Hand-over after the visit to the institute's upper-floor laboratories

They need an air spring vibration isolation table for microscopes, probers and optics, because footsteps and machinery in the building blur their measurements. We expect to sell 150 a year. It is a premium product: performance decides the sale, but not at any price.

**Instruments**
- Up to 200 kg, with the centre of mass up to 150 mm off the table's middle both ways.
- Work surface at least 2.1 x 1.05 m, 650 to 850 mm above the floor, flat to 0.2 mm over any 600 mm.
- Instrument bases bolt down with M6 screws on 100 mm centres. Small optics mounts use 25 mm centres and should bolt on too.
- Some holders grip by magnet. The surface is wiped with alcohol.

**Performance**
- At least 90% of floor vibration at 10 Hz removed, upright and sideways, empty or loaded.
- At rest within 10 s of a knock.
- Level again to 0.5 mm within five minutes of a change of load, unattended.

**Site**
- Dry, oil-free air at 0.4 to 0.6 MPa, through 6 mm tube. No electricity at the table. Room at 15 to 30 °C.
- If the air fails, the loaded table must come down softly and stand safely.
- Floors are up to 15 mm out between corners.

**Moving**
- At most 500 kg empty, for the goods lift.
- It must fit a bay 2.7 m long and a doorway 1.35 m wide.
- It is rolled empty over door sills and pushed by its frame with up to 400 N.
- People will stand on anything low: allow 1,000 N.
- Riggers must be able to hoist the upper part with their M16 eye bolts, which have 27 mm shanks.

**Design reasoning**

**1. How soft, and how strong, each corner must be**

To remove 90% at 10 Hz, a lightly damped mass must resonate below 10/√11 = 3.0 Hz. Damping spoils that, so I aim at 1.5 Hz. I rate the table for 250 kg, which leaves room for more instruments.

The floating part comes to about 340 kg, or 834 N a corner. 200 kg standing 150 mm off both ways adds 1,962 x (0.25 + 150/1,800 + 150/1,700) = 827 N to one front spring. So one spring must carry 1.66 kN on 0.4 MPa air.

**2. A top that is stiff without being heavy**

Granite is flat and dead, but at 2,400 x 1,200 mm even 60 mm of it weighs about 470 kg. Under the 500 kg limit that leaves 30 kg for the whole stand.

I bond a 5 mm and a 4 mm steel skin to a 156 mm honeycomb. Per millimetre of width the skins give 5 x 4/9 x 160.5² = 57,000 mm⁴, against 265 for a solid plate of the same mass, 14.7 mm thick. MDF strips in the rim add damping.

- **Upper skin:** stainless 430, because it resists alcohol and holds magnets.
- **Holes:** 23 x 11 = 253 M6 holes on 100 mm centres, each over an open cell. A hole 25 mm further along would land on a bonded cell wall, and a full 25 mm grid would need 3,649 holes. I give that up and pack an adapter plate for the small mounts.
- **Hoisting:** M16 blocks sit in the ends. Two 2 mm webs run between them, bonded to the core on both faces, so a crane loads the epoxy largely in shear.

**3. Air volume decides the frequency**

A 70 mm piston in a 90 mm ring gives an effective 80 mm, or 5,027 mm². The worst corner then needs 1,660/5,027 = 0.33 MPa.

With 1.0 litre of air at 0.39 MPa absolute, stiffness is 1.4 x 0.39 x 5,027²/10⁶ = 14 N/mm. Under 148 kg that is 1.5 Hz; empty it is 1.7 Hz.

The chamber alone holds only about 0.14 litre. That would give 4.1 Hz and pass 20% at 10 Hz, so each spring needs a tank. The hollow leg could hold the air, but then every leg weld and tapped hole would have to be tight. I hang a welded aluminium can of 75 x 225 mm in each leg instead, and the frame holds no air.

**4. Sideways softness and damping**

The piston stands on five 4 mm layers of natural rubber with steel shims between them. The shims keep the column stiff upright and leave it soft in shear. With the diaphragm's fold in series I estimate 18 N/mm a spring: 1.8 Hz loaded, 2.3 Hz empty. A steel post inside ends the rubber's shear after 3 mm.

Air on its way to the tank passes a needle in a 3 mm seat. The open area runs from nothing to 1.8 mm², set by a knob outside the leg.

**5. Levelling without current**

Four valves would define a plane at four points and work against each other. Three suffice: one for each front spring, and one at the middle of the rear edge for the rear pair.

Each valve's lever has arms of 100 and 15 mm, so 5 mm at the top becomes 0.75 mm at the stem. A 0.2 mm jewel slows the air, so that the top is less apt to hunt. A 0.4 mm restrictor in each rear chamber keeps air from swinging between those two springs.

**6. Stops that spare the levers**

The top floats 5 mm above its stops and can rise 5 mm more. Without air it lands on polyurethane buffers. A tube on each height screw limits its setting, so that a lever never carries the top.

**7. A stand that rolls, then stands**

Legs are 100 mm square tube with 5 mm walls. Rails are 50 mm square with 3 mm walls, except a flat 50 x 30 mm one for the rear casters.

On M20 feet the wheels hang 6 mm clear. With all wheels trailing to the rear, the front casters carry 442 x 9.81 x 480/775 = 2.7 kN together. On a sill, when only the rear caster diagonally opposite helps, one of them takes (2.7 + 1.65 x 710/850)/2 = 2.0 kN, so I buy casters rated at 300 kg.

**8. Making 150 a year**

- Frame: sawn tube and laser-cut S235 plate, welded in a jig and powder coated.
- Core: 0.3 mm galvanised strip, roll formed. At 204 strips a table, the rolls pay.
- Top skin and adapter plate: laser-cut outline, holes drilled and tapped on a portal mill.
- Pistons, spacers, clamp rings, lids and chambers: turned 6061. Spring bases, stop disks and support plates: laser-cut S235. Orifice blocks and valve bodies: milled 6061.
- Diaphragms and shear mounts: compression moulded, 600 of each a year.
- Stems, poppets and pins: turned stainless 303. Valve sleeves and caps: turned brass.
- Bought: casters, feet, filter regulator, gauge, push-in fittings, hose, jewels, O-rings and screws.

**9. Order of assembly**

1. Weld foot plates, rails and the regulator's guard to the legs, and the caster plates and the rear valve's pad to the rails, dress the top seams, weld the caps on, mill them level, coat.
2. Fit feet and casters.
3. Weld and wash each can, and screw it to its orifice block.
4. Build each spring with its tank on the bench, leak test it, and lower it into its leg. The needle follows through the leg's wall.
5. Fit valves, regulator and hoses.
6. Weld and prime the rim, glue in the damping strips, grind the core blocks to height, and bond the top under a press.
7. Hoist the top onto the empty springs, inflate, set height and damping.

**10. Check against the brief**

| Target | Verdict |
|---|---|
| Surface 2.1 x 1.05 m | Met: 2,398 x 1,198 mm |
| Bay 2.7 m, doorway 1.35 m | Met: 2,412 mm over the lifting plugs, 1,201.5 mm over the nameplate |
| Height 650 to 850 mm | Met: 770 mm floating, 765 to 775 over the travel, 25 more with the feet right out |
| Flat to 0.2 mm in 600 | To be tested |
| 500 kg empty | Met: the pieces add up to about 440 kg |
| 200 kg, 150 mm off centre, at 0.4 MPa | Met: 0.33 MPa at the worst spring |
| Air up to 0.6 MPa, 6 mm tube | Met: bought air parts rated at 0.7 MPa, 1.24 x 0.6 x 34.5²/6² = 25 MPa in the can's floor against 65 for soft 5052, push-in inlet for 6 mm |
| 90% removed at 10 Hz | To be tested. Undamped, 3% passes upright and 6% sideways in the worst case, empty. Shut needles let 20% or more through upright, so this and the next test must pass at one setting |
| At rest 10 s after a knock | To be tested; estimate 7 s |
| Level to 0.5 mm in five minutes | To be tested. The rear pair needs about 2.6 litres of free air for 200 kg standing 150 mm to the rear; at an estimated 1.4 litres a minute that is 1.9 minutes. Venting after the load is taken off is slower |
| No electricity | Met |
| Soft landing without air | Lands on four buffers after 5 mm, with the centre of mass well inside them, at most 150 mm off the middle against 450; softness to be tested |
| M6 on 100 mm centres | Met |
| M6 on 25 mm centres | Met on an adapter plate that comes with each table; the top alone would miss it. The plate is 300 x 300 x 10 mm, of nickel-plated S235, and four countersunk M6 x 16 screws hold it to the 100 mm grid. That leaves 11 x 11 - 4 = 117 M6 holes on 25 mm centres. Its 7 kg count as load |
| Magnets, alcohol | Magnets met by stainless 430. Alcohol doesn't harm it, but can run into the holes: open, see below |
| 15 to 30 °C | Met: rated 5 to 40 °C |
| Floor 15 mm out | Met: feet extend 25 mm |
| Sills | To be tested. Standing, it is about 2.0 kN on a caster rated at 2.9 kN; the push adds at most 400 x 457/775 = 0.24 kN, which leaves about 0.6 kN for bumps. If they exceed that, a stronger caster is needed |
| 400 N push | Met: if the front legs take it all, 200 x 457/7,790 = 12 MPa in a rail that yields at 235 |
| 1,000 N on low parts | Met by the rails: the flat rear one is worst, 1,000 x 1,600/4/3,560 = 112 MPa at its vent hole. The regulator's bracket, 314 mm up, would bend under a foot, so a 12 mm guard plate, 100 mm long and 80 mm wide, is welded to the leg 75 mm above it. With the foot at its very end it sees 1,000 x 100/1,920 = 52 MPa. Both stresses are under half the yield of S235 |
| Hoisting by M16 eye bolts | To be tested. The eye bolts fit, and a crane pulls them square across their shanks: DIN 580 allows an M16 one 350 kg that way in the plane of its ring, and two of the four holding all 340 kg take 170 kg each. Pulled out of that plane they can bend and a top could drop, so the rings must stand upright under straight slings from a lifting frame. That takes shims of up to 1 mm under the tightened collars, still to be added. We buy a four-point one rated at 500 kg and send it on loan with each delivery, and again for every later hoist. The bonds must pass a proof lift before release |
| Cost | Not costed; parts and labour must be priced at 150 a year before release |

The adapter plate is packed loose and the lifting frame comes back to us, so the model shows neither.

Still open:
- With the needles right open the levelling may hunt, so they should stay at three quarters or less. If tests show hunting, a gland shank 0.75 mm longer must stop them there.
- The rear pair shares one jewel and fills at half speed, so the five-minute test must include it.
- A new diaphragm, or cleaning a tank, means hoisting the top, and so waiting for the lifting frame. The institute must be asked whether it can wait or needs its own.
- The tapped holes open into the honeycomb, so a spill that runs into one can't be wiped out. Each needs a closed cup bonded under the skin, which isn't in the model yet.

design.py (build123d, millimetres) builds the pieces and their assembly, and ends with product, the parts list, where each made piece names the folder of its shop programs. Its other words: bodies: what moves as one, the first standing still; joins: how the copies of a body hold; joints: a tree, each at 0 in the pose drawn; holds_by: the pair that keeps a setting, or hand, or load; stops: copies that meet at the end of a range; followers: pushed along until they touch; springs: their two ends; order: each copy with the way it comes from, and how far; show: about six seconds of the product at work; bends: pressed aside as the other moves; carries: the load of its use; yearly: how many are made in a year; spec: the ratings, loads, sizes and flows of such a product; turn: leaves its place by turning; drives: what moves each axis; tools: tool points with their payload; harnesses: wires and cables with their ends, holds and runs, cut to length. Part 1 of 3:

FILE: design.py
"""Self-levelling air spring vibration isolation table, 2400 x 1200 x 770, drawn floating."""
from math import cos, radians, sin, tan

from build123d import *


# ---------------------------------------------------------------- honeycomb top
TOP_L, TOP_W, TOP_T, HEIGHT = 2400, 1200, 165, 770
UNDER_Z = HEIGHT - TOP_T
SKIN_T, BOTTOM_T, COVER_T = 5, 4, 1
CORE_Z, CORE_H = UNDER_Z + BOTTOM_T, TOP_T - SKIN_T - BOTTOM_T
MID_Z = CORE_Z + CORE_H / 2
SKIN_L, SKIN_W = TOP_L - 2 * COVER_T, TOP_W - 2 * COVER_T
GRID, GRID_X, GRID_Y, GRID_THREAD, GRID_MOUTH = 100, 23, 11, 6, 7  # M6 on every fourth place of the metric 25 table grid
FOIL_T, FOIL_R, WAVE, WAVE_ANGLE, CORE_ROWS = 0.3, 0.5, GRID / 2, 60, 68  # the thinnest coil that is roll formed; an open cell under every hole
WAVE_DEPTH, WAVES, SHORT_WAVES, STRIP_GAP = GRID / 6, 16, 14, 1  # two strips and a short one make a row, which ends well clear of the eye bolts' shanks
OUTER_ROWS = 15  # in the front and in the rear block of the core; the middle block lies between the lifting webs
CHANNEL_T, CHANNEL_FLANGE = 2, 22
SIDE_CHANNEL_L = SKIN_L / 2  # two brake lengths a side, butt welded
HANGING_X, HANGING_HOLE = 400, 6  # the welded rim hangs by these while it is primed
END_CHANNEL_L = SKIN_W - 2 * CHANNEL_FLANGE
TONGUE_SPAN, TONGUE_H = SKIN_W - 2 * CHANNEL_T, 144  # an end channel's back runs on into both side channels and is welded to them
DAMPER_T, DAMPER_H = 18, 146
SIDE_DAMPER_L, SIDE_DAMPER_X, END_DAMPER_L, CORNER_DAMPER_L, CORNER_DAMPER_Y = 1160, 590, 530, 230, 450  # they go into the welded rim, clear of its seams
LIFT_Y, LIFT_THREAD, LIFT_PITCH, LIFT_HOLE = 300, 16, 2, 18
LIFT_BLOCK_W, LIFT_BLOCK_T = 50, 20  # takes a DIN 580 eye bolt M16 with a shank of 27
WEB_T, WEB_L = CHANNEL_T, SKIN_L - 2 * (CHANNEL_T + LIFT_BLOCK_T)
WEB_Y = (CORE_ROWS / 2 - OUTER_ROWS) * WAVE_DEPTH  # its inner face, beside the eye bolts' shanks and a line of tapped holes
LIFT_SEAT = 37  # the covering is cut back, so that the eye bolt's collar of 35 is drawn down on steel
PLUG_D, PLUG_HEAD, PLUG_R = 36, 7, 3
PLUG_SHANK, PLUG_RELIEF, PLUG_ROOT, PLUG_PINS, PLUG_PIN_D, PLUG_PIN_DEPTH = 20, 4, 13, 20, 4, 3
NAMEPLATE_L, NAMEPLATE_H, NAMEPLATE_T = 330, 100, 1.5

# ---------------------------------------------------------------- frame
LEG_X, LEG_Y, LEG, LEG_R = 850, 450, 100, 10
LEG_WALL = 5
LEG_Z, LEG_H = 105, 377
CAP_Z, CAP, CAP_T, CAP_R = LEG_Z + LEG_H, 130, 12, 4
FOOT_PLATE, FOOT_PLATE_T, FOOT_PLATE_R, FOOT_PLATE_BEVEL = 114, 20, 10, 2
BASE_THREAD, CASTER_THREAD, BRACKET_THREAD = 8, 8, 5
RAIL, RAIL_R, CASTER_RAIL_H = 50, 6, 30  # the rear casters' rail lies flat, its underside level with the other lower rails
RAIL_WALL, VENT_D = 3, 4
UPPER_Z, LOWER_Z = CAP_Z - RAIL / 2, 145
CASTER_RAIL_Z = LOWER_Z - (RAIL - CASTER_RAIL_H) / 2
LONG_RAIL_L, END_RAIL_L, MIDDLE_RAIL_L = 2 * LEG_X - LEG, 2 * LEG_Y - LEG, 2 * LEG_X - RAIL
FRONT_CASTER_Y, REAR_CASTER_X, CASTER_PLATE, CASTER_PLATE_T = -325, 710, 100, 10
CASTER_Z = LOWER_Z - RAIL / 2 - CASTER_PLATE_T
CASTER_HOLES, CASTER_TOP, CASTER_TOP_T = 70, 90, 5
CASTER_H, CASTER_TRAIL, WHEEL_D, WHEEL_W, WHEEL_RIM_D, AXLE_D = 104, 30, 75, 32, 52, 10
FORK_T, FORK_GAP, AXLE_NUT_AF, AXLE_NUT_H = 4, WHEEL_W + 6, 13, 6
RACE_D, RACE_TOP, RACE_FOOT, KINGPIN_D, KINGPIN_HEAD_D = 66, 10, 20, 14, 24
SWIVELS = 20, 190, 85, 10
LABEL_Y, LABEL_L, LABEL_H, LABEL_T = -317, 56, 36, 0.5
FOOT_D, FOOT_PAD_T, DISH_D, DISH_TOP = 60, 12, 44, 18
FOOT_AF, FOOT_FLATS_H, FOOT_H, FOOT_THREAD, FOOT_PITCH = 24, 29, 130, 20, 2.5
FOOT_OUT, FOOT_IN = 10, 18  # turns: until the stud just fills the plate, and until its hexagon meets the nut

# ---------------------------------------------------------------- fits, edges and seals
FIT, SLIP = 0.05, 0.1  # play of a close and of an easy fit, taken off the shaft
PITCH = {3: 0.5, 4: 0.7, 5: 0.8, 6: 1, 8: 1.25}
EDGE, FINE_EDGE, PLATE_R, WASHER_T = 0.5, 0.3, 2, 1.6
TANK_SEAL, BASE_SEAL, MOUNT_SEAL, CHAMBER_SEAL, CAP_SEAL, STEM_SEAL = (68, 3), (72, 3), (48, 2.5), (88, 2), (12, 1.5), (4.2, 1)  # O-rings, bore and cord
GROOVE_DEPTH, GROOVE_WIDTH = 0.8, 1.3  # of the cord
SEAL_BORE, SEAL_ROOT, SEAL_GROOVE, SEAL_MOUTH, SEAL_LEAD_IN = 6, 4.35, 1.4, 7, 60  # needle and valve stem: bore H7, a sliding squeeze of 17%, silicone grease
SEAL_LAND = SEAL_BORE - FIT

# ---------------------------------------------------------------- damping tank: orifice block and can hang in the leg from the spring base; the frame holds no air
BLOCK, BLOCK_H, BLOCK_R = 84, 58, 8
CAP_WINDOW, BLOCK_BACK = BLOCK + 3, (LEG - BLOCK) / 2
TANK_D, TANK_WALL, TANK_H = 75, 3, 225  # tank and load chamber hold 1 litre: about 1.5 Hz upright under 250 kg
TANK_FLANGE_T, TANK_FLOOR_T, TANK_MOUTH, TANK_HOLES, TANK_TAPPED = 7, 6, 63, 69, 11
TANK_Z = CAP_Z + CAP_T - BLOCK_H - TANK_FLANGE_T

# ---------------------------------------------------------------- variable orifice: depths run inward from the block's outer face
NEEDLE_Z, NEEDLE_OFFSET, KNOB_D, KNOB_FROM, KNOB_L = 458, 28, 18, BLOCK_BACK + 9, 16
NEEDLE_DROP, GLAND_HOLE = CAP_Z + CAP_T - NEEDLE_Z, 19  # the gland stands free in a hole of the leg
GLAND_THREAD, GLAND_PITCH, GLAND_SHANK, GLAND_TAPPED, GLAND_DRILLED = 10, 1, 8, 10, 13
GLAND_AF, GLAND_HEAD, GLAND_BORE = 14, BLOCK_BACK + 4, 6.2
NEEDLE_THREAD, NEEDLE_PITCH, NEEDLE_TURNS = 6, 0.5, 3  # from half open to the seat, and as many back to the gland
NEEDLE_OPEN = NEEDLE_TURNS * NEEDLE_PITCH
COLLAR_D, COLLAR_AT, LAND_FROM, NEEDLE_SEAL_AT, LAND_TO = 8, GLAND_SHANK + NEEDLE_OPEN, 11, 19, 22
RISER_AT, RISER_D, SEAT_AT, SEAT_D, SEAT_L, THROAT_AT, THROAT_D = 28, 4, 32, 3, 4, 37.5, 5
THROAT_L = BLOCK_H - NEEDLE_DROP + SEAT_D
CONE_L, CONE_RISE = 6, 0.4  # the needle's tip, its middle as wide as the seat: 0.9 mm2 half open, 1.8 right open
TIP_AT = SEAT_AT - NEEDLE_OPEN + CONE_L / 2
KNOB_BORE, KNOB_DEPTH, KNOB_SEAT_L, KNOB_FLAT, KNOB_FLAT_L, KNOB_SCREW_H, KNOB_SCREW_L = 5, 12, 11, 2, 9, 6, 6

# ---------------------------------------------------------------- shear mount: the air spring's neck, of rubber layers and steel shims
BASE_Z, BASE_T, BASE_HOLES = CAP_Z + CAP_T, 12, 104
BASE_RECESS_D, BASE_RECESS = 67, 2  # leads the air from the sway post to the riser in the orifice block
MOUNT_Z, NECK_D = BASE_Z + BASE_T, 62
MOUNT_PLATE_T, MOUNT_THREAD, SHIM_D, SHIM_T = 8, 6, 59, 1
LAYERS, LAYER_T = 5, 4  # NR of 40 Shore A, in series with the diaphragm's fold: about 2 Hz sideways under 250 kg
STACK_Z, STACK_H = MOUNT_Z + MOUNT_PLATE_T, LAYERS * LAYER_T + (LAYERS - 1) * SHIM_T
SHEAR, POST_D, POST_REACH, WELL_DEPTH = 3, 14, 4, 9  # the post stands in a well of the piston and ends the shear
MOUNT_BORE, POST_H = POST_D + 2 * SHEAR, MOUNT_PLATE_T + STACK_H + POST_REACH

# ---------------------------------------------------------------- air spring: the piston stands on the mount, the chamber rides with the top
TRAVEL, SWAY, TILT, ROLL = 5, 3, 0.32, 0.58  # each way
PISTON_Z = STACK_Z + STACK_H
RING_Z, RING_H, RING_D, RING_FOOT_D, RING_TAPER = 538, 21, 124, 114, 19
PISTON_D, RING_BORE, ROLL_R = 70, 90, 2  # effective diameter 80
RUBBER_T, FOLD_DROP = 0.9, 10
BEAD_W, BEAD_H, BEAD_R, BEAD_SQUEEZE, BULGE = 2.2, 2.5, 1, 0.6, 1  # a bead on each edge seals and anchors the diaphragm; only the beads are squeezed
BEAD_GROOVE_W, BEAD_GROOVE = BEAD_W + BULGE, BEAD_H - BEAD_SQUEEZE - RUBBER_T
HUB_D, RIM_ROOM_D, RIM_D, RIM_LIP = 44, 102, 120, 2  # inside the one bead and outside the other the screws draw metal on metal
BEAD_ROOM_D, LID_STEP = HUB_D + 2 * BEAD_GROOVE_W, RIM_LIP + 2 * SLIP
PILOT_D, PILOT_H, AIRWAY_D = 16, 4, 8
LID_Z, LID_H, LID_LIP, LID_WEB = RING_Z + RING_H, 12, 5, 5
CROWN_H, HUB_H = LID_Z - RUBBER_T - PISTON_Z, LID_Z + BEAD_GROOVE - PISTON_Z
SPACER_D, SPACER_H, DISK_D, DISK_T = 64, LID_H + TRAVEL, 80, 5
LID_MOUTH = SPACER_D + 2 * SWAY
CHAMBER_Z, CHAMBER_H, CHAMBER_BORE, CHAMBER_R = LID_Z + LID_H - PILOT_H, 30, 88, 2
BUFFER_Z, BUFFER_D, BUFFER_T, BUFFER_RECESS = LID_Z + SPACER_H + DISK_T + TRAVEL, 40, 4, 1
ROOF_H = BUFFER_Z + BUFFER_T - BUFFER_RECESS - CHAMBER_Z
FEED_H, SPOT_FACE_D, SPOT_FACE = 14, 12, 0.5
CLAMP_SCREW_H, CLAMP_WELL_D = 13, 10
SUPPORT_Z, SUPPORT_D, SUPPORT_T, PAD_T, PAD_HOLE = CHAMBER_Z + CHAMBER_H, 132, 5, 3, 13
CLAMP_CIRCLE, PISTON_CIRCLE = 110, 33
CLAMP_TAPPED, DISK_TAPPED, SUPPORT_TAPPED = 11, 11, 13

# ---------------------------------------------------------------- levelling valve: heights from the shelf of its bracket
SHELF_Z, SHELF_L, SHELF_W, SHELF_T, SHELF_DROP, SHELF_HOLES, CORNER_R = 503, 70, 50, 3, 25, 30, 3
SHELF_SCREW_H, SHELF_WINDOW = CAP_Z + CAP_T / 2 - SHELF_Z, 23  # the valve's cap and poppet come out through the window
VALVE_OUT, VALVE_W, VALVE_L, VALVE_H = 30, 30, 40, 40
VALVE_SCREWS, VALVE_TAPPED = [(10, 15), (-10, -15)], 9
VALVE_PAD_L, VALVE_PAD_W, SHELF_TAPPED = 60, 30, 10
LUG_W, LUG_L, LUG_H, LUG_EDGE, PIVOT_Y, PIVOT_H, PIVOT_D = 15.5, 10, 14, 1, 15, 50, 4
CAP_THREAD, CAP_PITCH, CAP_TAPPED, CAP_SHANK, CAP_AF, CAP_HEAD = 12, 1, 10, 8, 19, 8
CAP_SPIGOT_D, CAP_SPIGOT = CAP_SEAL[0] + 0.2, 1  # grips the O-ring and centres it in the body's counterbore
GUIDE_D, GUIDE_DEPTH = 5, 12  # the poppet's tail runs in the cap
POPPET_SPRING_H, SPRING_SEAT_D = 7, 7.5  # its spring stands in a recess of the cap
SUPPLY_H, SEAT_H, OUTLET_H, STEM_SEAL_H, STEM_SPRING_H, STEM_HEAD_H = 12.5, 20, 28, 35, 34, 47
STEM_TOP_H = PIVOT_H  # a second pin of the lever bears on the stem level with the pivot, so it doesn't drag it sideways
STEM_TIP_D, STEM_TIP_L, STEM_HEAD_D, SPRING_ROOM_D = 3.6, 10.5, 12, 12.5
STEM_BORE, STEM_WELL, STEM_WELL_L = 2, 3, 12
SLEEVE_D, SLEEVE_NECK_D, SLEEVE_TOP_H, SLEEVE_GROOVE, SLEEVE_PORT = 9, 8, 44, 2, 1.5
SLEEVE_FLANGE_D, SLEEVE_FLANGE_H, SEAT_LAND, SEAT_RISE = 10.5, 22.5, 0.3, 1  # the seat is a narrow raised edge
POPPET_PLAY = 0.2  # lets the poppet tilt onto its seat
POPPET_H, POPPET_D, POPPET_TAIL, POPPET_CUP, POPPET_SEAL_D, POPPET_SEAL_T = 16, 9.6, 17, 1, 8, 1.5
PORT_THREAD, PORT_TAPPED, PORT_DEPTH, PORT_BORE = 5, 10, 12.5, 2.5
RESTRICTOR_L, RESTRICTOR_NOSE, RESTRICTOR_NOSE_D, RESTRICTOR_WELL, RESTRICTOR_BORE, RESTRICTOR_LAND = 8, 3.5, 3.8, 2, 0.4, 1.5
JEWEL_BORE, JEWEL_T, JEWEL_GRIP, JEWEL_AT = 0.2, 1, 0.02, 2.5  # in the valves' restrictors: the top moves at about 1 mm/s, too slowly to hunt
SLOT_W, SLOT_DEPTH = 1, 1.2
STEM_SPRING = dict(wire=1.2, outer=11.5, active_coils=4, free_length=19.5, fitted_length=STEM_HEAD_H - STEM_SPRING_H)  # 27 N
POPPET_SPRING = dict(wire=0.6, outer=7, active_coils=5, free_length=13, fitted_length=POPPET_H - POPPET_SPRING_H)  # 3.5 N
LEVER_ARM, LEVER_TAIL, LEVER_NOSE, LEVER_BEVEL, LEVER_W, LEVER_H, LEVER_T = 100, 7, 12, 30, 20, 15, 2
LEVER_TOP = 8  # above the pivot
LEVER_PINS = [(0, LEVER_TOP), (PIVOT_Y, LEVER_TOP - PIVOT_D / 2)]  # along the lever and under its back: the pivot, and the pin on the stem
STOP_Y, STOP_HOLE, STOP_TAPPED = -12, 9, 11  # a shoulder screw stands through the lever's web
STOP_D, STOP_L, STOP_HEAD_D, STOP_HEAD, STOP_THREAD, STOP_SHANK = 6, 20, 10, 4.5, 5, 9.5  # ISO 7379
LEDGE = 2.5  # with the height screw on its stop and the loaded top tilted on its buffers, the pad can still sink 2
LEVER_DOWN, LEVER_UP = -8.8, 3.5  # its flanges land on the body's ledges, its web under the stop screw's head
STEM_DOWN, STEM_UP = (round(PIVOT_Y * sin(radians(angle)), 1) for angle in (LEVER_DOWN, LEVER_UP))
PIN_L, PIN_HEAD_D, PIN_HEAD = LEVER_W + 3, 7, 1.5
PIN_GROOVE_AT, PIN_GROOVE_D, PIN_GROOVE = LEVER_W + 0.4, 3.2, 0.65  # for an E-clip DIN 6799 3.2
HEIGHT_PAD_D, HEIGHT_PAD_H, HEIGHT_PAD_FLAT, HEIGHT_PAD_CROWN, HEIGHT_PAD_GRIP, HEIGHT_PAD_TAPPED = 20, 22, 4, 2, 12, 14
HEIGHT_SCREW_L, CLINCH_HOLE, CLINCH_H, CLINCH_SHANK = 70, 8.7, 4, 0.9
PAD_DOWN, PAD_UP = 11, 6  # turns, past the top's travel both ways: right down, the valve empties its spring; right up, the stop tube meets the clinch nut
PAD_FOOT_H = UNDER_Z - SHELF_Z - HEIGHT_PAD_H
SCREW_HEAD_H = PAD_FOOT_H + HEIGHT_PAD_GRIP - HEIGHT_SCREW_L
STOP_TUBE_D, STOP_TUBE_WALL = 8, 0.9
STOP_TUBE_L = PIVOT_H + LEVER_TOP - CLINCH_SHANK - PAD_UP * PITCH[6] - SCREW_HEAD_H

# ---------------------------------------------------------------- air supply
REGULATOR_OUT, REGULATOR_Z, REGULATOR_W, REGULATOR_H, REGULATOR_PORT, BONNET_THREAD, BONNET_PITCH = 43, 314, 40, 34, 14, 30, 1.5
REGULATOR_R, BONNET_THREAD_L, PANEL_NUT_D, PANEL_NUT_H = 9, 11, 39, 6
BONNET_D, BONNET_H, REGULATOR_BORE, GAUGE_BORE, PRESSURE_TURNS = 22, 36, 6, 2, 4
GRIP_D, GRIP_FROM, GRIP_TO, FLUTE_D, GRIP_FLUTES, NUT_FLUTES = 28, 24, 50, 4, 12, 8  # the regulator's knob and panel nut
BOWL_D, BOWL_FOOT_D, BOWL_H, BOWL_WALL = 35, 32, 45, 2.5
DRAIN_AF, DRAIN_BODY_D, DRAIN_BODY_L, DRAIN_D, DRAIN_L = 12, 11, 17, 7, 26
ELEMENT_D, ELEMENT_WALL, ELEMENT_L, BAFFLE_D, BAFFLE_H = 18, 3, 20, 26, 4
HANGER_T, HANGER_W, HANGER_L, HANGER_H, HANGER_R, HANGER_HOLES, HANGER_HOLE_H = 3, 50, 65, 36, 15, 34, 24
HANGER_EYE = BONNET_THREAD + 0.5
GUARD_L, GUARD_W, GUARD_H = 100, 80, 75  # over regulator, gauge and fittings; it takes the foot that would bend their bracket
GAUGE_D, GAUGE_FROM, GAUGE_TO, GAUGE_WALL, DIAL_AT, DIAL_T = 37, 7, 30, 2, 25, 1
TICKS, TICK_CIRCLE, TICK_L, TICK_W, SCALE_ANGLE, WINDOW_T = 11, 27, 4, 0.7, 270, 1.5
R_1_4, R_1_4_PITCH, R_1_8, R_1_8_PITCH = 13.16, 1.337, 9.73, 0.907  # ISO 7-1 pipe threads
HOSE_D, HOSE_BORE, FITTING_L, ELBOW_RISE, TEE_ARM, TEE_D, TEE_HOLE = 6, 4, 18, 12, 20, 12, 9
SOCKET_D, SOCKET_L, RELEASE_D, RELEASE_L, BRANCH_BORE = 11, 12, 9, 4, 3.6  # of all push-in fittings
PORT_STUD, R_1_4_STUD, R_1_4_TAPPED, R_1_8_STUD, R_1_8_TAPPED = 4, 8, 10, 7, 8
CLIP_T, CLIP_W, CLIP_REACH, RAIL_THREAD = 1.2, 10, 10, 3
CLIP_RISE = HOSE_D / 2 + CLIP_T

CLEAR = {3: 3.4, 4: 4.5, 5: 5.5, 6: 6.6, 8: 9}
SINK = 2.24  # an ISO 10642 head, in diameters
RELIEF_L, RELIEF_DEPTH = 2, 0.8  # a thread's relief, in pitches
UP = (Align.CENTER, Align.CENTER, Align.MIN)
DOWN = (Align.CENTER, Align.CENTER, Align.MAX)
CUT = Mode.SUBTRACT


# ---------------------------------------------------------------- places
def seat(origin, z=(0, 0, 1), x=(1, 0, 0)):
    return Plane(origin, x_dir=x, z_dir=z).location


def circle(d, count, start=0):
    return [Rot(0, 0, start + k * 360 / count) * Pos(d / 2, 0, 0) for k in range(count)]


def square(pitch):
    return [Pos(sx * pitch / 2, sy * pitch / 2, 0) for sx, sy in CORNERS]


def point(place, x=0, y=0, z=0):
    return [round(v, 3) for v in (place * Pos(x, y, z)).position]


def way(place, x=0, y=0, z=0):
    return [round(v, 5) for v in (place * Pos(x, y, z)).position - place.position]


FLIP = Rot(180, 0, 0)
CORNERS = [(-1, -1), (1, -1), (1, 1), (-1, 1)]  # front left, front right, rear right, rear left
LEGS = [Pos(sx * LEG_X, sy * LEG_Y, 0) for sx, sy in CORNERS]
OUTWARD = [leg * Rot(0, 0, 90 - 90 * sx) for leg, (sx, sy) in zip(LEGS, CORNERS)]
CAPS = [leg * Pos(0, 0, CAP_Z + CAP_T / 2) for leg in OUTWARD]
NEEDLES = [leg * seat((sx * BLOCK / 2, sy * NEEDLE_OFFSET, NEEDLE_Z), (sx, 0, 0), (0, sx, 0)) for leg, (sx, sy) in zip(LEGS, CORNERS)]
NEEDLE_PORT = seat((BLOCK / 2, NEEDLE_OFFSET, -NEEDLE_DROP), (1, 0, 0), (0, 1, 0))
SPRINGS = [leg * Rot(0, 0, 90 + 90 * sy) for leg, (sx, sy) in zip(LEGS, CORNERS)]
FEEDS = [leg * seat((0, -sy * (RING_D / 2 - SPOT_FACE), CHAMBER_Z + FEED_H), (0, -sy, 0), (-sx, 0, 0)) * Rot(0, 0, 30 * sx * sy) for leg, (sx, sy) in zip(LEGS, CORNERS)]
MOUNT_SCREWS, DISK_SCREWS = circle(PISTON_CIRCLE, 4), circle(PISTON_CIRCLE, 4, 45)
SHIMS = [Pos(0, 0, k * (LAYER_T + SHIM_T) - SHIM_T) for k in range(1, LAYERS)]
CLAMP_SCREWS, SUPPORT_SCREWS = circle(CLAMP_CIRCLE, 6), circle(CLAMP_CIRCLE, 3, 30)
FEED_PORT = seat((0, RING_D / 2 - SPOT_FACE, FEED_H), (0, 1, 0))
KNOB_SCREW = seat((0, -KNOB_FLAT, KNOB_SCREW_H), (0, -1, 0))
CASTERS = [Pos(sx * LEG_X, FRONT_CASTER_Y, CASTER_Z) if sy < 0 else Pos(sx * REAR_CASTER_X, LEG_Y, CASTER_Z) for sx, sy in CORNERS]
FORKS = [caster * Rot(0, 0, swivel) for caster, swivel in zip(CASTERS, SWIVELS)]
WHEELS = [fork * seat((CASTER_TRAIL, 0, WHEEL_D / 2 - CASTER_H), (0, 1, 0)) for fork in FORKS]
LIFTS = [seat((sx * SKIN_L / 2, sy * LIFT_Y, MID_Z), (sx, 0, 0), (0, sx, 0)) for sx, sy in CORNERS]
CORE_BLOCKS = [range(OUTER_ROWS), range(OUTER_ROWS, CORE_ROWS - OUTER_ROWS), range(CORE_ROWS - OUTER_ROWS, CORE_ROWS)]
ROWS = [Pos(0, (k - (CORE_ROWS - 1) / 2) * WAVE_DEPTH + side * WEB_T, CORE_Z) * Rot(0, 0, 180 * (k + 1 - CORE_ROWS // 2)) for side, rows in zip((-1, 0, 1), CORE_BLOCKS) for k in rows]
STRIPS, SHORT_STRIP = [Pos((s * WAVES - SHORT_WAVES) * WAVE / 2, 0, 0) for s in (-1, 1)], Pos(WAVES * WAVE, 0, 0)
WEBS = [seat((0, s * WEB_Y, MID_Z), (0, s, 0)) for s in (-1, 1)]
SIDES = [Rot(0, 0, turn) * Pos(0, -SKIN_W / 2, MID_Z) for turn in (0, 180)]
ENDS = [Rot(0, 0, turn) * Pos(0, -SKIN_L / 2, MID_Z) for turn in (-90, 90)]

REAR_RAIL = Pos(0, LEG_Y, UPPER_Z)
LEFT_RAIL, RIGHT_RAIL = (Pos(sx * LEG_X, 0, UPPER_Z) * Rot(0, 0, 90) for sx in (-1, 1))
PAD_Y = PIVOT_Y - LEVER_ARM
SHELVES = [*(leg * Pos(CAP / 2, 0, SHELF_Z) for leg in OUTWARD[:2]),
           Pos(PAD_Y, LEG_Y + RAIL / 2, SHELF_Z) * Rot(0, 0, 90)]  # the third valve senses the middle of the rear edge
VALVES = [shelf * Pos(VALVE_OUT, 0, 0) * Rot(0, 0, turn) for shelf, turn in zip(SHELVES, (180, 0, 0))]
SHELF_SCREWS = [seat((SHELF_T, s * SHELF_HOLES / 2, SHELF_SCREW_H), (1, 0, 0), (0, 1, 0)) for s in (-1, 1)]
SUPPLY_PORT, OUTLET_PORT = (seat((0, VALVE_L / 2, h), (0, 1, 0)) for h in (SUPPLY_H, OUTLET_H))
PIVOT = Pos(0, PIVOT_Y, PIVOT_H)
PINS = [PIVOT * seat((LEVER_W / 2, -along, LEVER_TOP - under), (1, 0, 0), (0, 0, -1)) for along, under in LEVER_PINS]
LEVER = PIVOT * seat((0, 0, LEVER_TOP), (0, 0, -1), (0, -1, 0))
LEVER_EYE = Pos(0, PAD_Y, PIVOT_H + LEVER_TOP)
LEVER_STOP = Pos(0, STOP_Y, VALVE_H)
HEIGHT_PAD, HEIGHT_SCREW = (Pos(0, PAD_Y, h) for h in (PAD_FOOT_H, SCREW_HEAD_H))

HANGER = LEGS[1] * Pos(LEG / 2, 0, REGULATOR_Z)
HANGER_SCREWS = [seat((HANGER_T, s * HANGER_HOLES / 2, HANGER_HOLE_H), (1, 0, 0), (0, 1, 0)) for s in (-1, 1)]
REGULATOR = HANGER * Pos(REGULATOR_OUT, 0, 0)
INLET, DELIVERY, GAUGE_PORT = (seat((x * REGULATOR_W / 2, y * REGULATOR_W / 2, -REGULATOR_PORT), (x, y, 0), (0, 0, 1)) for x, y in ((0, -1), (0, 1), (1, 0)))
DELIVERY_ELBOW = REGULATOR * DELIVERY * Rot(0, 0, -20)

# The supply main lies on the end and rear rails, the rear feeds on the rear rail's inner face
MAIN_Y, FEED_Y, LOOP_Y = LEG_Y - 13, LEG_Y - RAIL / 2, -340
RIGHT_TEE_Y, MAIN_TEE_X, FEED_TEE_X = -200, -300, -200
END_CLIP_PITCH, MAIN_CLIP_PITCH, FEED_CLIP_PITCH, FEED_CLIP_X = 220, 310, 250, 560
TEES = [seat((LEG_X, RIGHT_TEE_Y, CAP_Z), x=(0, -1, 0)), seat((MAIN_TEE_X, MAIN_Y, CAP_Z)), seat((FEED_TEE_X, FEED_Y, UPPER_Z), (0, -1, 0))]
RIGHT_CLIPS = [*(seat((LEG_X, k * END_CLIP_PITCH, CAP_Z), x=(0, 1, 0)) for k in (0, 1)), seat((LEG_X, LOOP_Y, CAP_Z - RAIL), (0, 0, -1), (-1, 0, 0))]
LEFT_CLIPS = [*(seat((-LEG_X, k * END_CLIP_PITCH, CAP_Z), x=(0, -1, 0)) for k in (1, 0, -1)), seat((-LEG_X, LOOP_Y, CAP_Z - RAIL), (0, 0, -1))]
REAR_CLIPS = [*(seat((k * MAIN_CLIP_PITCH, MAIN_Y, CAP_Z)) for k in (2, 1, 0, -2)),
              *(seat((x, FEED_Y, UPPER_Z), (0, -1, 0)) for x in (*(FEED_CLIP_X - k * FEED_CLIP_PITCH for k in (2, 1, 0)), -FEED_CLIP_X))]
CLIPS = RIGHT_CLIPS + LEFT_CLIPS + REAR_CLIPS


# ---------------------------------------------------------------- sketches and cutters that several pieces share
def half_section(points):
    """A turned piece's outline in radius and height; a corner may add fillet or chamfer, and its size."""
    with BuildSketch(Plane.XZ) as section:
        Polygon(*(corner[:2] for corner in points), align=None)
        for r, z, feature, size in (corner for corner in points if len(corner) > 2):
            feature(section.vertices().sort_by_distance((r, z, 0))[0], size)
    return section.sketch


def angle_section(across, up, t):
    """Sheet bent once at an inside radius of t, its heel at the origin; up is negative for a leg that hangs."""
    s = t if up > 0 else -t
    return half_section([(0, 0, fillet, 2 * t), (across, 0), (across, s), (t, s, fillet, t), (t, up), (0, up)])


def channel_section(plane, web, flange, t):
    """Sheet bent twice at an inside radius of t: the web's back on the plane's x axis, the flanges toward +y."""
    with BuildSketch(plane) as section:
        RectangleRounded(web, 2 * flange, 2 * t, align=UP[1:])
        with Locations((0, t)):
            RectangleRounded(web - 2 * t, 2 * flange, t, align=UP[1:], mode=CUT)
        Rectangle(web, flange, align=UP[1:], mode=Mode.INTERSECT)
    return section.sketch


def groove_section(seal, z, into):
    """A face groove for an O-ring, cut from height z upward (1) or downward (-1)."""
    bore, cord = seal
    r, half, floor = (bore + cord) / 2, GROOVE_WIDTH * cord / 2, z + into * GROOVE_DEPTH * cord
    return half_section([(r - half, z), (r + half, z), (r + half, floor), (r - half, floor)])


def seal_groove(z):
    """The corners of a stem's O-ring groove, rising."""
    low, high = z - SEAL_GROOVE / 2, z + SEAL_GROOVE / 2
    return [(SEAL_LAND / 2, low), (SEAL_ROOT / 2, low), (SEAL_ROOT / 2, high), (SEAL_LAND / 2, high)]


def seal_step(seal):
    """Radius and depth of a counterbore for an O-ring that comes in on the other piece's spigot."""
    bore, cord = seal
    return bore / 2 + GROOVE_WIDTH * cord, GROOVE_DEPTH * cord


def plug_shank(d, pitch, length, shoulder=0):
    """The corners of a thread that stands on a shoulder at that height, with its relief and its chamfer."""
    root, relief = d / 2 - RELIEF_DEPTH * pitch, shoulder + RELIEF_L * pitch
    return [(root, shoulder), (root, relief), (d / 2, relief), (d / 2, length, chamfer, RELIEF_DEPTH * pitch)]


def drill_point(d):
    return 0.3 * d


def blind_tapped(d, depth):
    """A tapped hole below z = 0, drilled three pitches deeper."""
    core, drilled = (d - PITCH[d]) / 2, depth + 3 * PITCH[d]
    with BuildPart() as hole:
        revolve(half_section([(0, 0), (0, -drilled - drill_point(2 * core)), (core, -drilled), (core, -depth), (d / 2, -depth), (d / 2, 0)]), Axis.Z)
    return hole.part


def air_port(reach):
    """An M5 port below z = 0, with a flat floor for a restrictor's nose."""
    with BuildPart() as port:
        Cylinder(PORT_THREAD / 2, PORT_TAPPED, align=DOWN)
        Cylinder((PORT_THREAD - PITCH[PORT_THREAD]) / 2, PORT_DEPTH, align=DOWN)
        Cylinder(PORT_BORE / 2, reach, align=DOWN)
    return port.part


def countersunk(d, depth):
    """A clearance hole below z = 0 for an ISO 10642 screw."""
    r, head = CLEAR[d] / 2, SINK * d / 2
    with BuildPart() as hole:
        revolve(half_section([(0, 0), (0, -depth), (r, -depth), (r, r - head), (head, 0)]), Axis.Z)
    return hole.part


def hexagon(af, z0, z1):
    """A hexagon prism with chamfered corners."""
    r, edge = af / 2, 0.06 * af
    with BuildPart() as prism:
        with BuildSketch(Plane.XY.offset(z0)):
            RegularPolygon(r, 6, major_radius=False)
        extrude(amount=z1 - z0)
        revolve(half_section([(0, z0), (0.97 * r, z0), (1.17 * r, z0 + edge), (1.17 * r, z1 - edge), (0.97 * r, z1), (0, z1)]), Axis.Z, mode=Mode.INTERSECT)
    return prism.part


# ---------------------------------------------------------------- honeycomb top
def make_top_skin():
    with BuildPart() as skin:
        Box(SKIN_L, SKIN_W, SKIN_T, align=UP)
        with Locations((0, 0, SKIN_T)), GridLocations(GRID, GRID, GRID_X, GRID_Y):
            CounterSinkHole(GRID_THREAD / 2, GRID_MOUTH / 2, SKIN_T, counter_sink_angle=90)
    return skin.part


def make_bottom_skin():
    with BuildPart() as skin:
        with BuildSketch():
            RectangleRounded(TOP_L, TOP_W, PLATE_R)
        extrude(amount=BOTTOM_T)
        chamfer(skin.edges().group_by(Axis.Z)[0], EDGE)  # hands grip the top here
    return skin.part


def wave_side(side, waves):
    """The edges of one face of the corrugated strip: side 1 looks toward +y."""
    rise, angle = (WAVE_DEPTH - FOIL_T) / 2, radians(WAVE_ANGLE)
    run, shift, lift = rise / tan(angle), side * FOIL_T / 2 * tan(angle / 2), side * FOIL_T / 2
    crest_r, root_r = FOIL_R + FOIL_T / 2 + lift, FOIL_R + FOIL_T / 2 - lift
    crest, root = Vector(WAVE / 4 - run + shift, rise + lift), Vector(WAVE / 4 + run + shift, lift - rise)
    level, slope = Vector(tan(angle / 2), 0), Vector(cos(angle), -sin(angle)) * tan(angle / 2)
    with BuildLine() as wave:
        TangentArc(crest - level * crest_r, crest + slope * crest_r, tangent=level)
        Line(crest + slope * crest_r, root - slope * root_r)
        TangentArc(root - slope * root_r, root + level * root_r, tangent=slope)
        mirror(about=Plane.YZ)
        flat = crest - level * crest_r
        Line((-flat.X, flat.Y), flat)
    foot = root + level * root_r
    centres, end = [(k - (waves - 1) / 2) * WAVE for k in range(waves)], (waves * WAVE - STRIP_GAP) / 2
    stations = [-end, *(x + s * foot.X for x in centres for s in (-1, 1)), end]
    return [*(edge.moved(Pos(x, 0)) for x in centres for edge in wave.edges()),
            *(Edge.make_line((a, foot.Y), (b, foot.Y)) for a, b in zip(stations[::2], stations[1::2]))]


def corrugated_strip(waves):
    """Half hexagons. Every second row is turned round: bonded crest to crest they form the honeycomb, and a whole crest bridges each gap between two strips."""
    end = (waves * WAVE - STRIP_GAP) / 2
    ends = [Edge.make_line((x, -WAVE_DEPTH / 2), (x, FOIL_T - WAVE_DEPTH / 2)) for x in (-end, end)]
    section = Face(Wire(wave_side(1, waves) + wave_side(-1, waves) + ends))
    with BuildPart() as strip:
        extrude(section, amount=CORE_H, dir=(0, 0, 1))
    return strip.part


def make_core_strip():
    return corrugated_strip(WAVES)


def make_short_core_strip():
    return corrugated_strip(SHORT_WAVES)


def edge_channel(length, hole_x, hole_d):
    with BuildPart() as channel:
        extrude(channel_section(Plane.ZY, CORE_H, CHANNEL_FLANGE, CHANNEL_T), amount=length / 2, both=True)
        with Locations(Plane.XZ), GridLocations(2 * hole_x, 0, 2, 1):
            Hole(hole_d / 2)
    return channel.part


def make_side_channel():
    return edge_channel(SIDE_CHANNEL_L, HANGING_X, HANGING_HOLE)


def make_end_channel():
    with BuildPart() as channel:
        add(edge_channel(END_CHANNEL_L, LIFT_Y, LIFT_HOLE))
        with BuildSketch(Plane.XZ):
            Rectangle(TONGUE_SPAN, TONGUE_H)
            Rectangle(END_CHANNEL_L, CORE_H, mode=CUT)
        extrude(amount=-CHANNEL_T)
    return channel.part


def make_lifting_web():
    """Welded from lifting block to lifting block. The core is bonded to both its faces, so a crane loads the epoxy in shear."""
    with BuildPart() as web:
        Box(WEB_L, CORE_H, WEB_T, align=UP)
    return web.part


def damping_strip(length):
    with BuildPart() as strip:
        Box(length, DAMPER_H, DAMPER_T, align=UP)
    return strip.part


def make_side_damper():
    return damping_strip(SIDE_DAMPER_L)


def make_end_damper():
    return damping_strip(END_DAMPER_L)


def make_corner_damper():
    return damping_strip(CORNER_DAMPER_L)


def covering(length, holes=()):
    with BuildPart() as cover:
        with BuildSketch():
            with Locations((0, SKIN_T / 2)):
                Rectangle(length, CORE_H + SKIN_T)
            for x in holes:
                with Locations((x, 0)):
                    Circle(LIFT_SEAT / 2, mode=CUT)
        extrude(amount=COVER_T)
    return cover.part


def make_side_covering():
    return covering(TOP_L)


def make_end_covering():
    return covering(SKIN_W, (-LIFT_Y, LIFT_Y))


def make_lifting_block():
    with BuildPart() as block:
        Box(LIFT_BLOCK_W, DAMPER_H, LIFT_BLOCK_T, align=DOWN)
        Hole(LIFT_THREAD / 2)
    return block.part


def make_lifting_plug():
    r, root, head = LIFT_THREAD / 2, PLUG_ROOT / 2, PLUG_D / 2
    with BuildPart() as plug:
        revolve(half_section([(0, -PLUG_SHANK), (root, -PLUG_SHANK), (r, r - root - PLUG_SHANK), (r, -PLUG_RELIEF), (root, -PLUG_RELIEF), (root, 0),
                              (head, 0), (head, PLUG_HEAD, fillet, PLUG_R), (0, PLUG_HEAD)]), Axis.Z)
        with Locations(*(Pos(0, 0, PLUG_HEAD) * p for p in circle(PLUG_PINS, 2))):
            Cylinder(PLUG_PIN_D / 2, PLUG_PIN_DEPTH, align=DOWN, mode=CUT)  # for a pin spanner
    return plug.part


def make_nameplate():
    with BuildPart() as plate:
        with BuildSketch():
            RectangleRounded(NAMEPLATE_L, NAMEPLATE_H, PLATE_R)
        extrude(amount=NAMEPLATE_T)
        chamfer(plate.edges().group_by(Axis.Z)[-1], FINE_EDGE)
    return plate.part


# ---------------------------------------------------------------- frame
def leg_tube(hand, tapped=()):
    """The outer face is +x; the needle's gland passes through it."""
    with BuildPart() as leg:
        with BuildSketch():
            RectangleRounded(LEG, LEG, LEG_R)
            RectangleRounded(LEG - 2 * LEG_WALL, LEG - 2 * LEG_WALL, LEG_R - LEG_WALL, mode=CUT)
        extrude(amount=LEG_H)
        with Locations(seat((LEG / 2, hand * NEEDLE_OFFSET, NEEDLE_Z - LEG_Z), (1, 0, 0), (0, 1, 0))):
            Cylinder(GLAND_HOLE / 2, LEG_WALL, align=DOWN, mode=CUT)
        for place in tapped:
            with Locations(Pos(LEG / 2 - HANGER_T, 0, REGULATOR_Z - LEG_Z) * place):
                Cylinder(BRACKET_THREAD / 2, LEG_WALL, align=DOWN, mode=CUT)
    return leg.part


def make_leg():
    return leg_tube(1)


def make_mirrored_leg():
    return leg_tube(-1)


def make_regulator_leg():
    return leg_tube(-1, HANGER_SCREWS)


def leg_cap(for_valve):
    """The air spring's tank goes down through its window."""
    with BuildPart() as cap:
        with BuildSketch():
            RectangleRounded(CAP, CAP, CAP_R)
            with Locations(*square(BASE_HOLES)):
                Circle(BASE_THREAD / 2, mode=CUT)
            RectangleRounded(CAP_WINDOW, CAP_WINDOW, BLOCK_R, mode=CUT)
        extrude(amount=CAP_T / 2, both=True)
        if for_valve:
            with Locations(Plane.YZ.offset(CAP / 2)), GridLocations(SHELF_HOLES, 0, 2, 1):
                add(blind_tapped(BRACKET_THREAD, SHELF_TAPPED), mode=CUT)
    return cap.part


def make_front_cap():
    return leg_cap(True)


def make_rear_cap():
    return leg_cap(False)


def make_foot_plate():
    with BuildPart() as plate:
        with BuildSketch():
            RectangleRounded(FOOT_PLATE, FOOT_PLATE, FOOT_PLATE_R)
            Circle(FOOT_THREAD / 2, mode=CUT)
        extrude(amount=FOOT_PLATE_T)
        chamfer(plate.faces().sort_by(Axis.Z)[-1].outer_wire().edges(), FOOT_PLATE_BEVEL)  # runs on into the leg's fillet weld
    return plate.part


def rail(length, place=Location(), clips=(), tees=(), height=RAIL):
    """Tube along x, vented underneath, tapped for the clips and tees that it carries."""
    with BuildPart() as tube:
        with BuildSketch(Plane.YZ):
            RectangleRounded(RAIL, height, RAIL_R)
            RectangleRounded(RAIL - 2 * RAIL_WALL, height - 2 * RAIL_WALL, RAIL_R - RAIL_WALL, mode=CUT)
        extrude(amount=length / 2, both=True)
        for hole, d in [(Pos(0, 0, -height / 2) * FLIP, VENT_D), *rail_threads(place, clips, tees)]:
            with Locations(hole):
                Cylinder(d / 2, RAIL_WALL, align=DOWN, mode=CUT)
    return tube.part


def rail_threads(place, clips, tees):
    return [*((place.inverse() * clip * Pos(0, CLIP_REACH), RAIL_THREAD) for clip in clips),
            *((place.inverse() * tee * Pos(s * TEE_HOLE, TEE_HOLE), RAIL_THREAD) for tee in tees for s in (-1, 1))]


def make_long_rail():
    return rail(LONG_RAIL_L)


def make_caster_rail():
    return rail(LONG_RAIL_L, height=CASTER_RAIL_H)


def make_middle_rail():
    """Its ends stand clear of the end rails' round corners, so their edges are broken."""
    with BuildPart() as tube:
        add(rail(MIDDLE_RAIL_L))
        chamfer([edge for end in tube.faces().filter_by(Axis.X) for edge in end.outer_wire().edges()], FINE_EDGE)
    return tube.part


def make_lower_end_rail():
    return rail(END_RAIL_L)


def make_rear_rail():
    return rail(LONG_RAIL_L, REAR_RAIL, REAR_CLIPS, TEES[1:])


def make_left_rail():
    return rail(END_RAIL_L, LEFT_RAIL, LEFT_CLIPS)


def make_right_rail():
    return rail(END_RAIL_L, RIGHT_RAIL, RIGHT_CLIPS, TEES[:1])


def make_caster_plate():
    with BuildPart() as plate:
        with BuildSketch():
            RectangleRounded(CASTER_PLATE, CASTER_PLATE, PLATE_R)
            with Locations(*square(CASTER_HOLES)):
                Circle(CASTER_THREAD / 2, mode=CUT)
        extrude(amount=CASTER_PLATE_T)
    return plate.part


def make_rating_plate():
    with BuildPart() as plate:
        with BuildSketch():
            RectangleRounded(LABEL_L, LABEL_H, PLATE_R)
        extrude(amount=LABEL_T)
    return plate.part


def make_regulator_guard():
    with BuildPart() as guard:
        Box(GUARD_L, GUARD_W, CAP_T, align=(Align.MIN, Align.CENTER, Align.MIN))
        fillet(guard.edges().filter_by(Axis.Z).group_by(Axis.X)[-1], HANGER_R)
    return guard.part


def make_valve_pad():
    with BuildPart() as pad:
        Box(VALVE_PAD_W, VALVE_PAD_L, CAP_T, align=(Align.MAX, Align.CENTER, Align.CENTER))
        with Locations(Plane.YZ), GridLocations(SHELF_HOLES, 0, 2, 1):
            add(blind_tapped(BRACKET_THREAD, SHELF_TAPPED), mode=CUT)
    return pad.part


# ---------------------------------------------------------------- damping tank and variable orifice
def make_tank_tube():
    with BuildPart() as tube:
        Cylinder(TANK_D / 2, TANK_H, align=DOWN)
        Hole(TANK_D / 2 - TANK_WALL)
    return tube.part


def make_tank_floor():
    with BuildPart() as floor:
        Cylinder(BLOCK / 2, TANK_FLOOR_T, align=UP)
    return floor.part


def make_tank_flange():
    """The welded can is washed out through its mouth."""
    with BuildPart() as flange:
        with BuildSketch():
            RectangleRounded(BLOCK, BLOCK, BLOCK_R)
            Circle(TANK_MOUTH / 2, mode=CUT)
            with Locations(*square(TANK_HOLES)):
                Circle(CLEAR[5] / 2, mode=CUT)
        extrude(amount=TANK_FLANGE_T)
    return flange.part


def make_orifice_block():
    """The tank's lid. The only way from the spring to the tank is drilled in it: down the riser, past the needle, down the throat."""
    with BuildPart() as block:
        with BuildSketch():
            RectangleRounded(BLOCK, BLOCK, BLOCK_R)
        extrude(amount=-BLOCK_H)
        with Locations(NEEDLE_PORT):
            Cylinder(GLAND_THREAD / 2, GLAND_TAPPED, align=DOWN, mode=CUT)
            Cylinder((GLAND_THREAD - GLAND_PITCH) / 2, GLAND_DRILLED, align=DOWN, mode=CUT)
            Cylinder(SEAT_D / 2, SEAT_AT + SEAT_L, align=DOWN, mode=CUT)
        with Locations(NEEDLE_PORT * Pos(0, 0, -GLAND_DRILLED)):
            CounterSinkHole(SEAL_BORE / 2, SEAL_MOUTH / 2, SEAT_AT - GLAND_DRILLED, SEAL_LEAD_IN)
        with Locations((BLOCK / 2 - RISER_AT, NEEDLE_OFFSET)):
            Hole(RISER_D / 2, NEEDLE_DROP)
        with Locations((BLOCK / 2 - THROAT_AT, NEEDLE_OFFSET, THROAT_L - BLOCK_H)):
            Cylinder(THROAT_D / 2, THROAT_L, align=DOWN, mode=CUT)
            Cone(THROAT_D / 2, 0, drill_point(THROAT_D), align=UP, mode=CUT)
        revolve(groove_section(TANK_SEAL, -BLOCK_H, 1), Axis.Z, mode=CUT)
        with Locations(Location(), Pos(0, 0, -BLOCK_H) * FLIP), Locations(*square(TANK_HOLES)):
            add(blind_tapped(5, TANK_TAPPED), mode=CUT)
    return block.part


def make_mirrored_block():
    return mirror(make_orifice_block(), Plane.XZ)


def make_needle_gland():
    """Carries the needle's thread; its inner end stops the needle's collar, so that the needle can't be screwed out under pressure."""
    with BuildPart() as gland:
        add(hexagon(GLAND_AF, -GLAND_HEAD, 0))
        revolve(half_section([(0, 0), *plug_shank(GLAND_THREAD, GLAND_PITCH, GLAND_SHANK), (0, GLAND_SHANK)]), Axis.Z)
        Hole(NEEDLE_THREAD / 2)
        Cylinder(GLAND_BORE / 2, GLAND_SHANK, align=UP, mode=CUT)
    return gland.part


def make_damping_needle():
    r, land, neck, seat_r = NEEDLE_THREAD / 2, SEAL_LAND / 2, (SEAT_D + CONE_RISE) / 2, (KNOB_BORE - FIT) / 2
    root, relief, end = r - RELIEF_DEPTH * NEEDLE_PITCH, RELIEF_L * NEEDLE_PITCH - COLLAR_AT, KNOB_FROM + KNOB_SEAT_L
    with BuildPart() as needle:
        revolve(half_section([(0, -TIP_AT), (neck - CONE_RISE, -TIP_AT), (neck, CONE_L - TIP_AT), (neck, -LAND_TO - 2.5), (land, -LAND_TO), *seal_groove(-NEEDLE_SEAL_AT),
                              (land, -LAND_FROM), (COLLAR_D / 2, -LAND_FROM), (COLLAR_D / 2, -COLLAR_AT), (root, -COLLAR_AT), (root, relief), (r, relief),
                              (r, KNOB_FROM, chamfer, FINE_EDGE), (seat_r, KNOB_FROM), (seat_r, end, chamfer, FINE_EDGE), (0, end)]), Axis.Z)
        with Locations((0, -KNOB_FLAT, end)):
            Box(NEEDLE_THREAD, r, KNOB_FLAT_L, align=(Align.CENTER, Align.MAX, Align.MAX), mode=CUT)
    return needle.part


def make_needle_knob():
    """Knurled; a set screw bears on the needle's flat."""
    r, bore = KNOB_D / 2, KNOB_BORE / 2
    with BuildPart() as knob:
        revolve(half_section([(bore, 0), (r, 0, chamfer, 1), (r, KNOB_L, chamfer, 1), (0, KNOB_L), (0, KNOB_DEPTH + drill_point(KNOB_BORE)), (bore, KNOB_DEPTH)]), Axis.Z)
        with Locations(KNOB_SCREW * Pos(0, 0, -KNOB_FLAT)):
            Cylinder(1.5, r, align=UP, mode=CUT)
    return knob.part


# ---------------------------------------------------------------- air spring
def make_spring_base():
    with BuildPart() as base:
        with BuildSketch():
            RectangleRounded(CAP, CAP, CAP_R)
            with Locations(*square(BASE_HOLES)):
                Circle(CLEAR[BASE_THREAD] / 2, mode=CUT)
        extrude(amount=BASE_T)
        with Locations((0, 0, BASE_T)):
            CounterSinkHole(PILOT_D / 2, PILOT_D / 2 + EDGE, counter_sink_angle=90)
        Cylinder(BASE_RECESS_D / 2, BASE_RECESS, align=UP, mode=CUT)
        revolve(groove_section(BASE_SEAL, 0, 1), Axis.Z, mode=CUT)
        with Locations(*(Pos(0, 0, BASE_RECESS) * p * FLIP for p in MOUNT_SCREWS)):
            add(countersunk(MOUNT_THREAD, BASE_T), mode=CUT)
        with Locations(*(Pos(0, 0, BASE_T) * p for p in square(TANK_HOLES))):
            add(countersunk(5, BASE_T), mode=CUT)
    return base.part

def make_sway_post():
    """Set into the base with retaining compound. Its collar centres the mount, and its bore leads the air from the piston to the tank."""
    bore, shank, collar, r, foot = AIRWAY_D / 2, (PILOT_D - FIT) / 2, (MOUNT_BORE - SLIP) / 2, POST_D / 2, BASE_RECESS - BASE_T
    with BuildPart() as post:
        revolve(half_section([(bore, foot, chamfer, EDGE), (shank, foot, chamfer, EDGE), (shank, 0), (collar, 0, chamfer, FINE_EDGE),
                              (collar, MOUNT_PLATE_T, chamfer, EDGE), (r, MOUNT_PLATE_T, fillet, 2), (r, POST_H, fillet, 1), (bore, POST_H, chamfer, EDGE)]), Axis.Z)
    return post.part


def make_mount_plate():
    bore, r = MOUNT_BORE / 2, NECK_D / 2
    with BuildPart() as plate:
        revolve(half_section([(bore, 0, chamfer, EDGE), (r, 0, chamfer, EDGE), (r, MOUNT_PLATE_T), (bore, MOUNT_PLATE_T)]), Axis.Z)
        revolve(groove_section(MOUNT_SEAL, 0, 1), Axis.Z, mode=CUT)
        with Locations(*MOUNT_SCREWS):
            Hole(MOUNT_THREAD / 2)
    return plate.part


def make_mount_shim():
    with BuildPart() as shim:
        Cylinder(SHIM_D / 2, SHIM_T, align=UP)
        Hole(MOUNT_BORE / 2)
    return shim.part


def make_shear_mount():
    """Vulcanised to mount plate, shims and piston in one cure. The shims make it stiff upright and leave it soft sideways."""
    with BuildPart() as mount:
        Cylinder(NECK_D / 2, STACK_H, align=UP)
        Hole(MOUNT_BORE / 2)
        with Locations(*SHIMS):
            Cylinder(SHIM_D / 2, SHIM_T, align=UP, mode=CUT)
    return mount.part


def make_piston():
    bore, well, pilot, top = AIRWAY_D / 2, MOUNT_BORE / 2, (PILOT_D - FIT) / 2, HUB_H + PILOT_H
    with BuildPart() as piston:
        revolve(half_section([(bore, WELL_DEPTH), (well, WELL_DEPTH), (well, 0), (NECK_D / 2, 0),
                              (PISTON_D / 2, (PISTON_D - NECK_D) / 2, fillet, ROLL_R), (PISTON_D / 2, CROWN_H, fillet, ROLL_R), (HUB_D / 2, CROWN_H),
                              (HUB_D / 2, HUB_H, chamfer, FINE_EDGE), (pilot, HUB_H), (pilot, top, chamfer, EDGE), (bore, top, chamfer, EDGE)]), Axis.Z)
        with Locations(*(Pos(0, 0, HUB_H) * p for p in DISK_SCREWS)):
            add(blind_tapped(5, DISK_TAPPED), mode=CUT)
    return piston.part


def diaphragm_side(air):
    """One face of the diaphragm's section from its hole to its rim: the one toward the air, or the one on piston and ring."""
    t = RUBBER_T if air else 0
    inner, outer = PISTON_D / 2 + t, RING_BORE / 2 - t
    with BuildLine() as side:
        FilletPolyline((HUB_D / 2 + BULGE, t), (inner, t), (inner, -FOLD_DROP), radius=ROLL_R + t)
        TangentArc((inner, -FOLD_DROP), (outer, -FOLD_DROP), tangent=(0, -1))
        FilletPolyline((outer, -FOLD_DROP), (outer, t), (RIM_ROOM_D / 2 - BULGE, t), radius=ROLL_R + t)
    return side.edges()


def make_diaphragm():
    """Rubber on fabric, which runs on into both beads; the fold hangs between piston and clamp ring, and the air presses from above."""
    sides, hole, rim = diaphragm_side(True) + diaphragm_side(False), HUB_D / 2 + BULGE, RIM_ROOM_D / 2 - BULGE
    with BuildPart() as diaphragm:
        with BuildSketch(Plane.XZ):
            with BuildLine():
                add(sides)
                for r in (hole, rim):
                    Line((r, 0), (r, RUBBER_T))
            make_face()
        revolve(axis=Axis.Z)
        for r in (hole, rim - BEAD_W):
            revolve(half_section([(r, RUBBER_T), (r + BEAD_W, RUBBER_T), (r + BEAD_W, BEAD_H, fillet, BEAD_R), (r, BEAD_H, fillet, BEAD_R)]), Axis.Z)
    return diaphragm.part
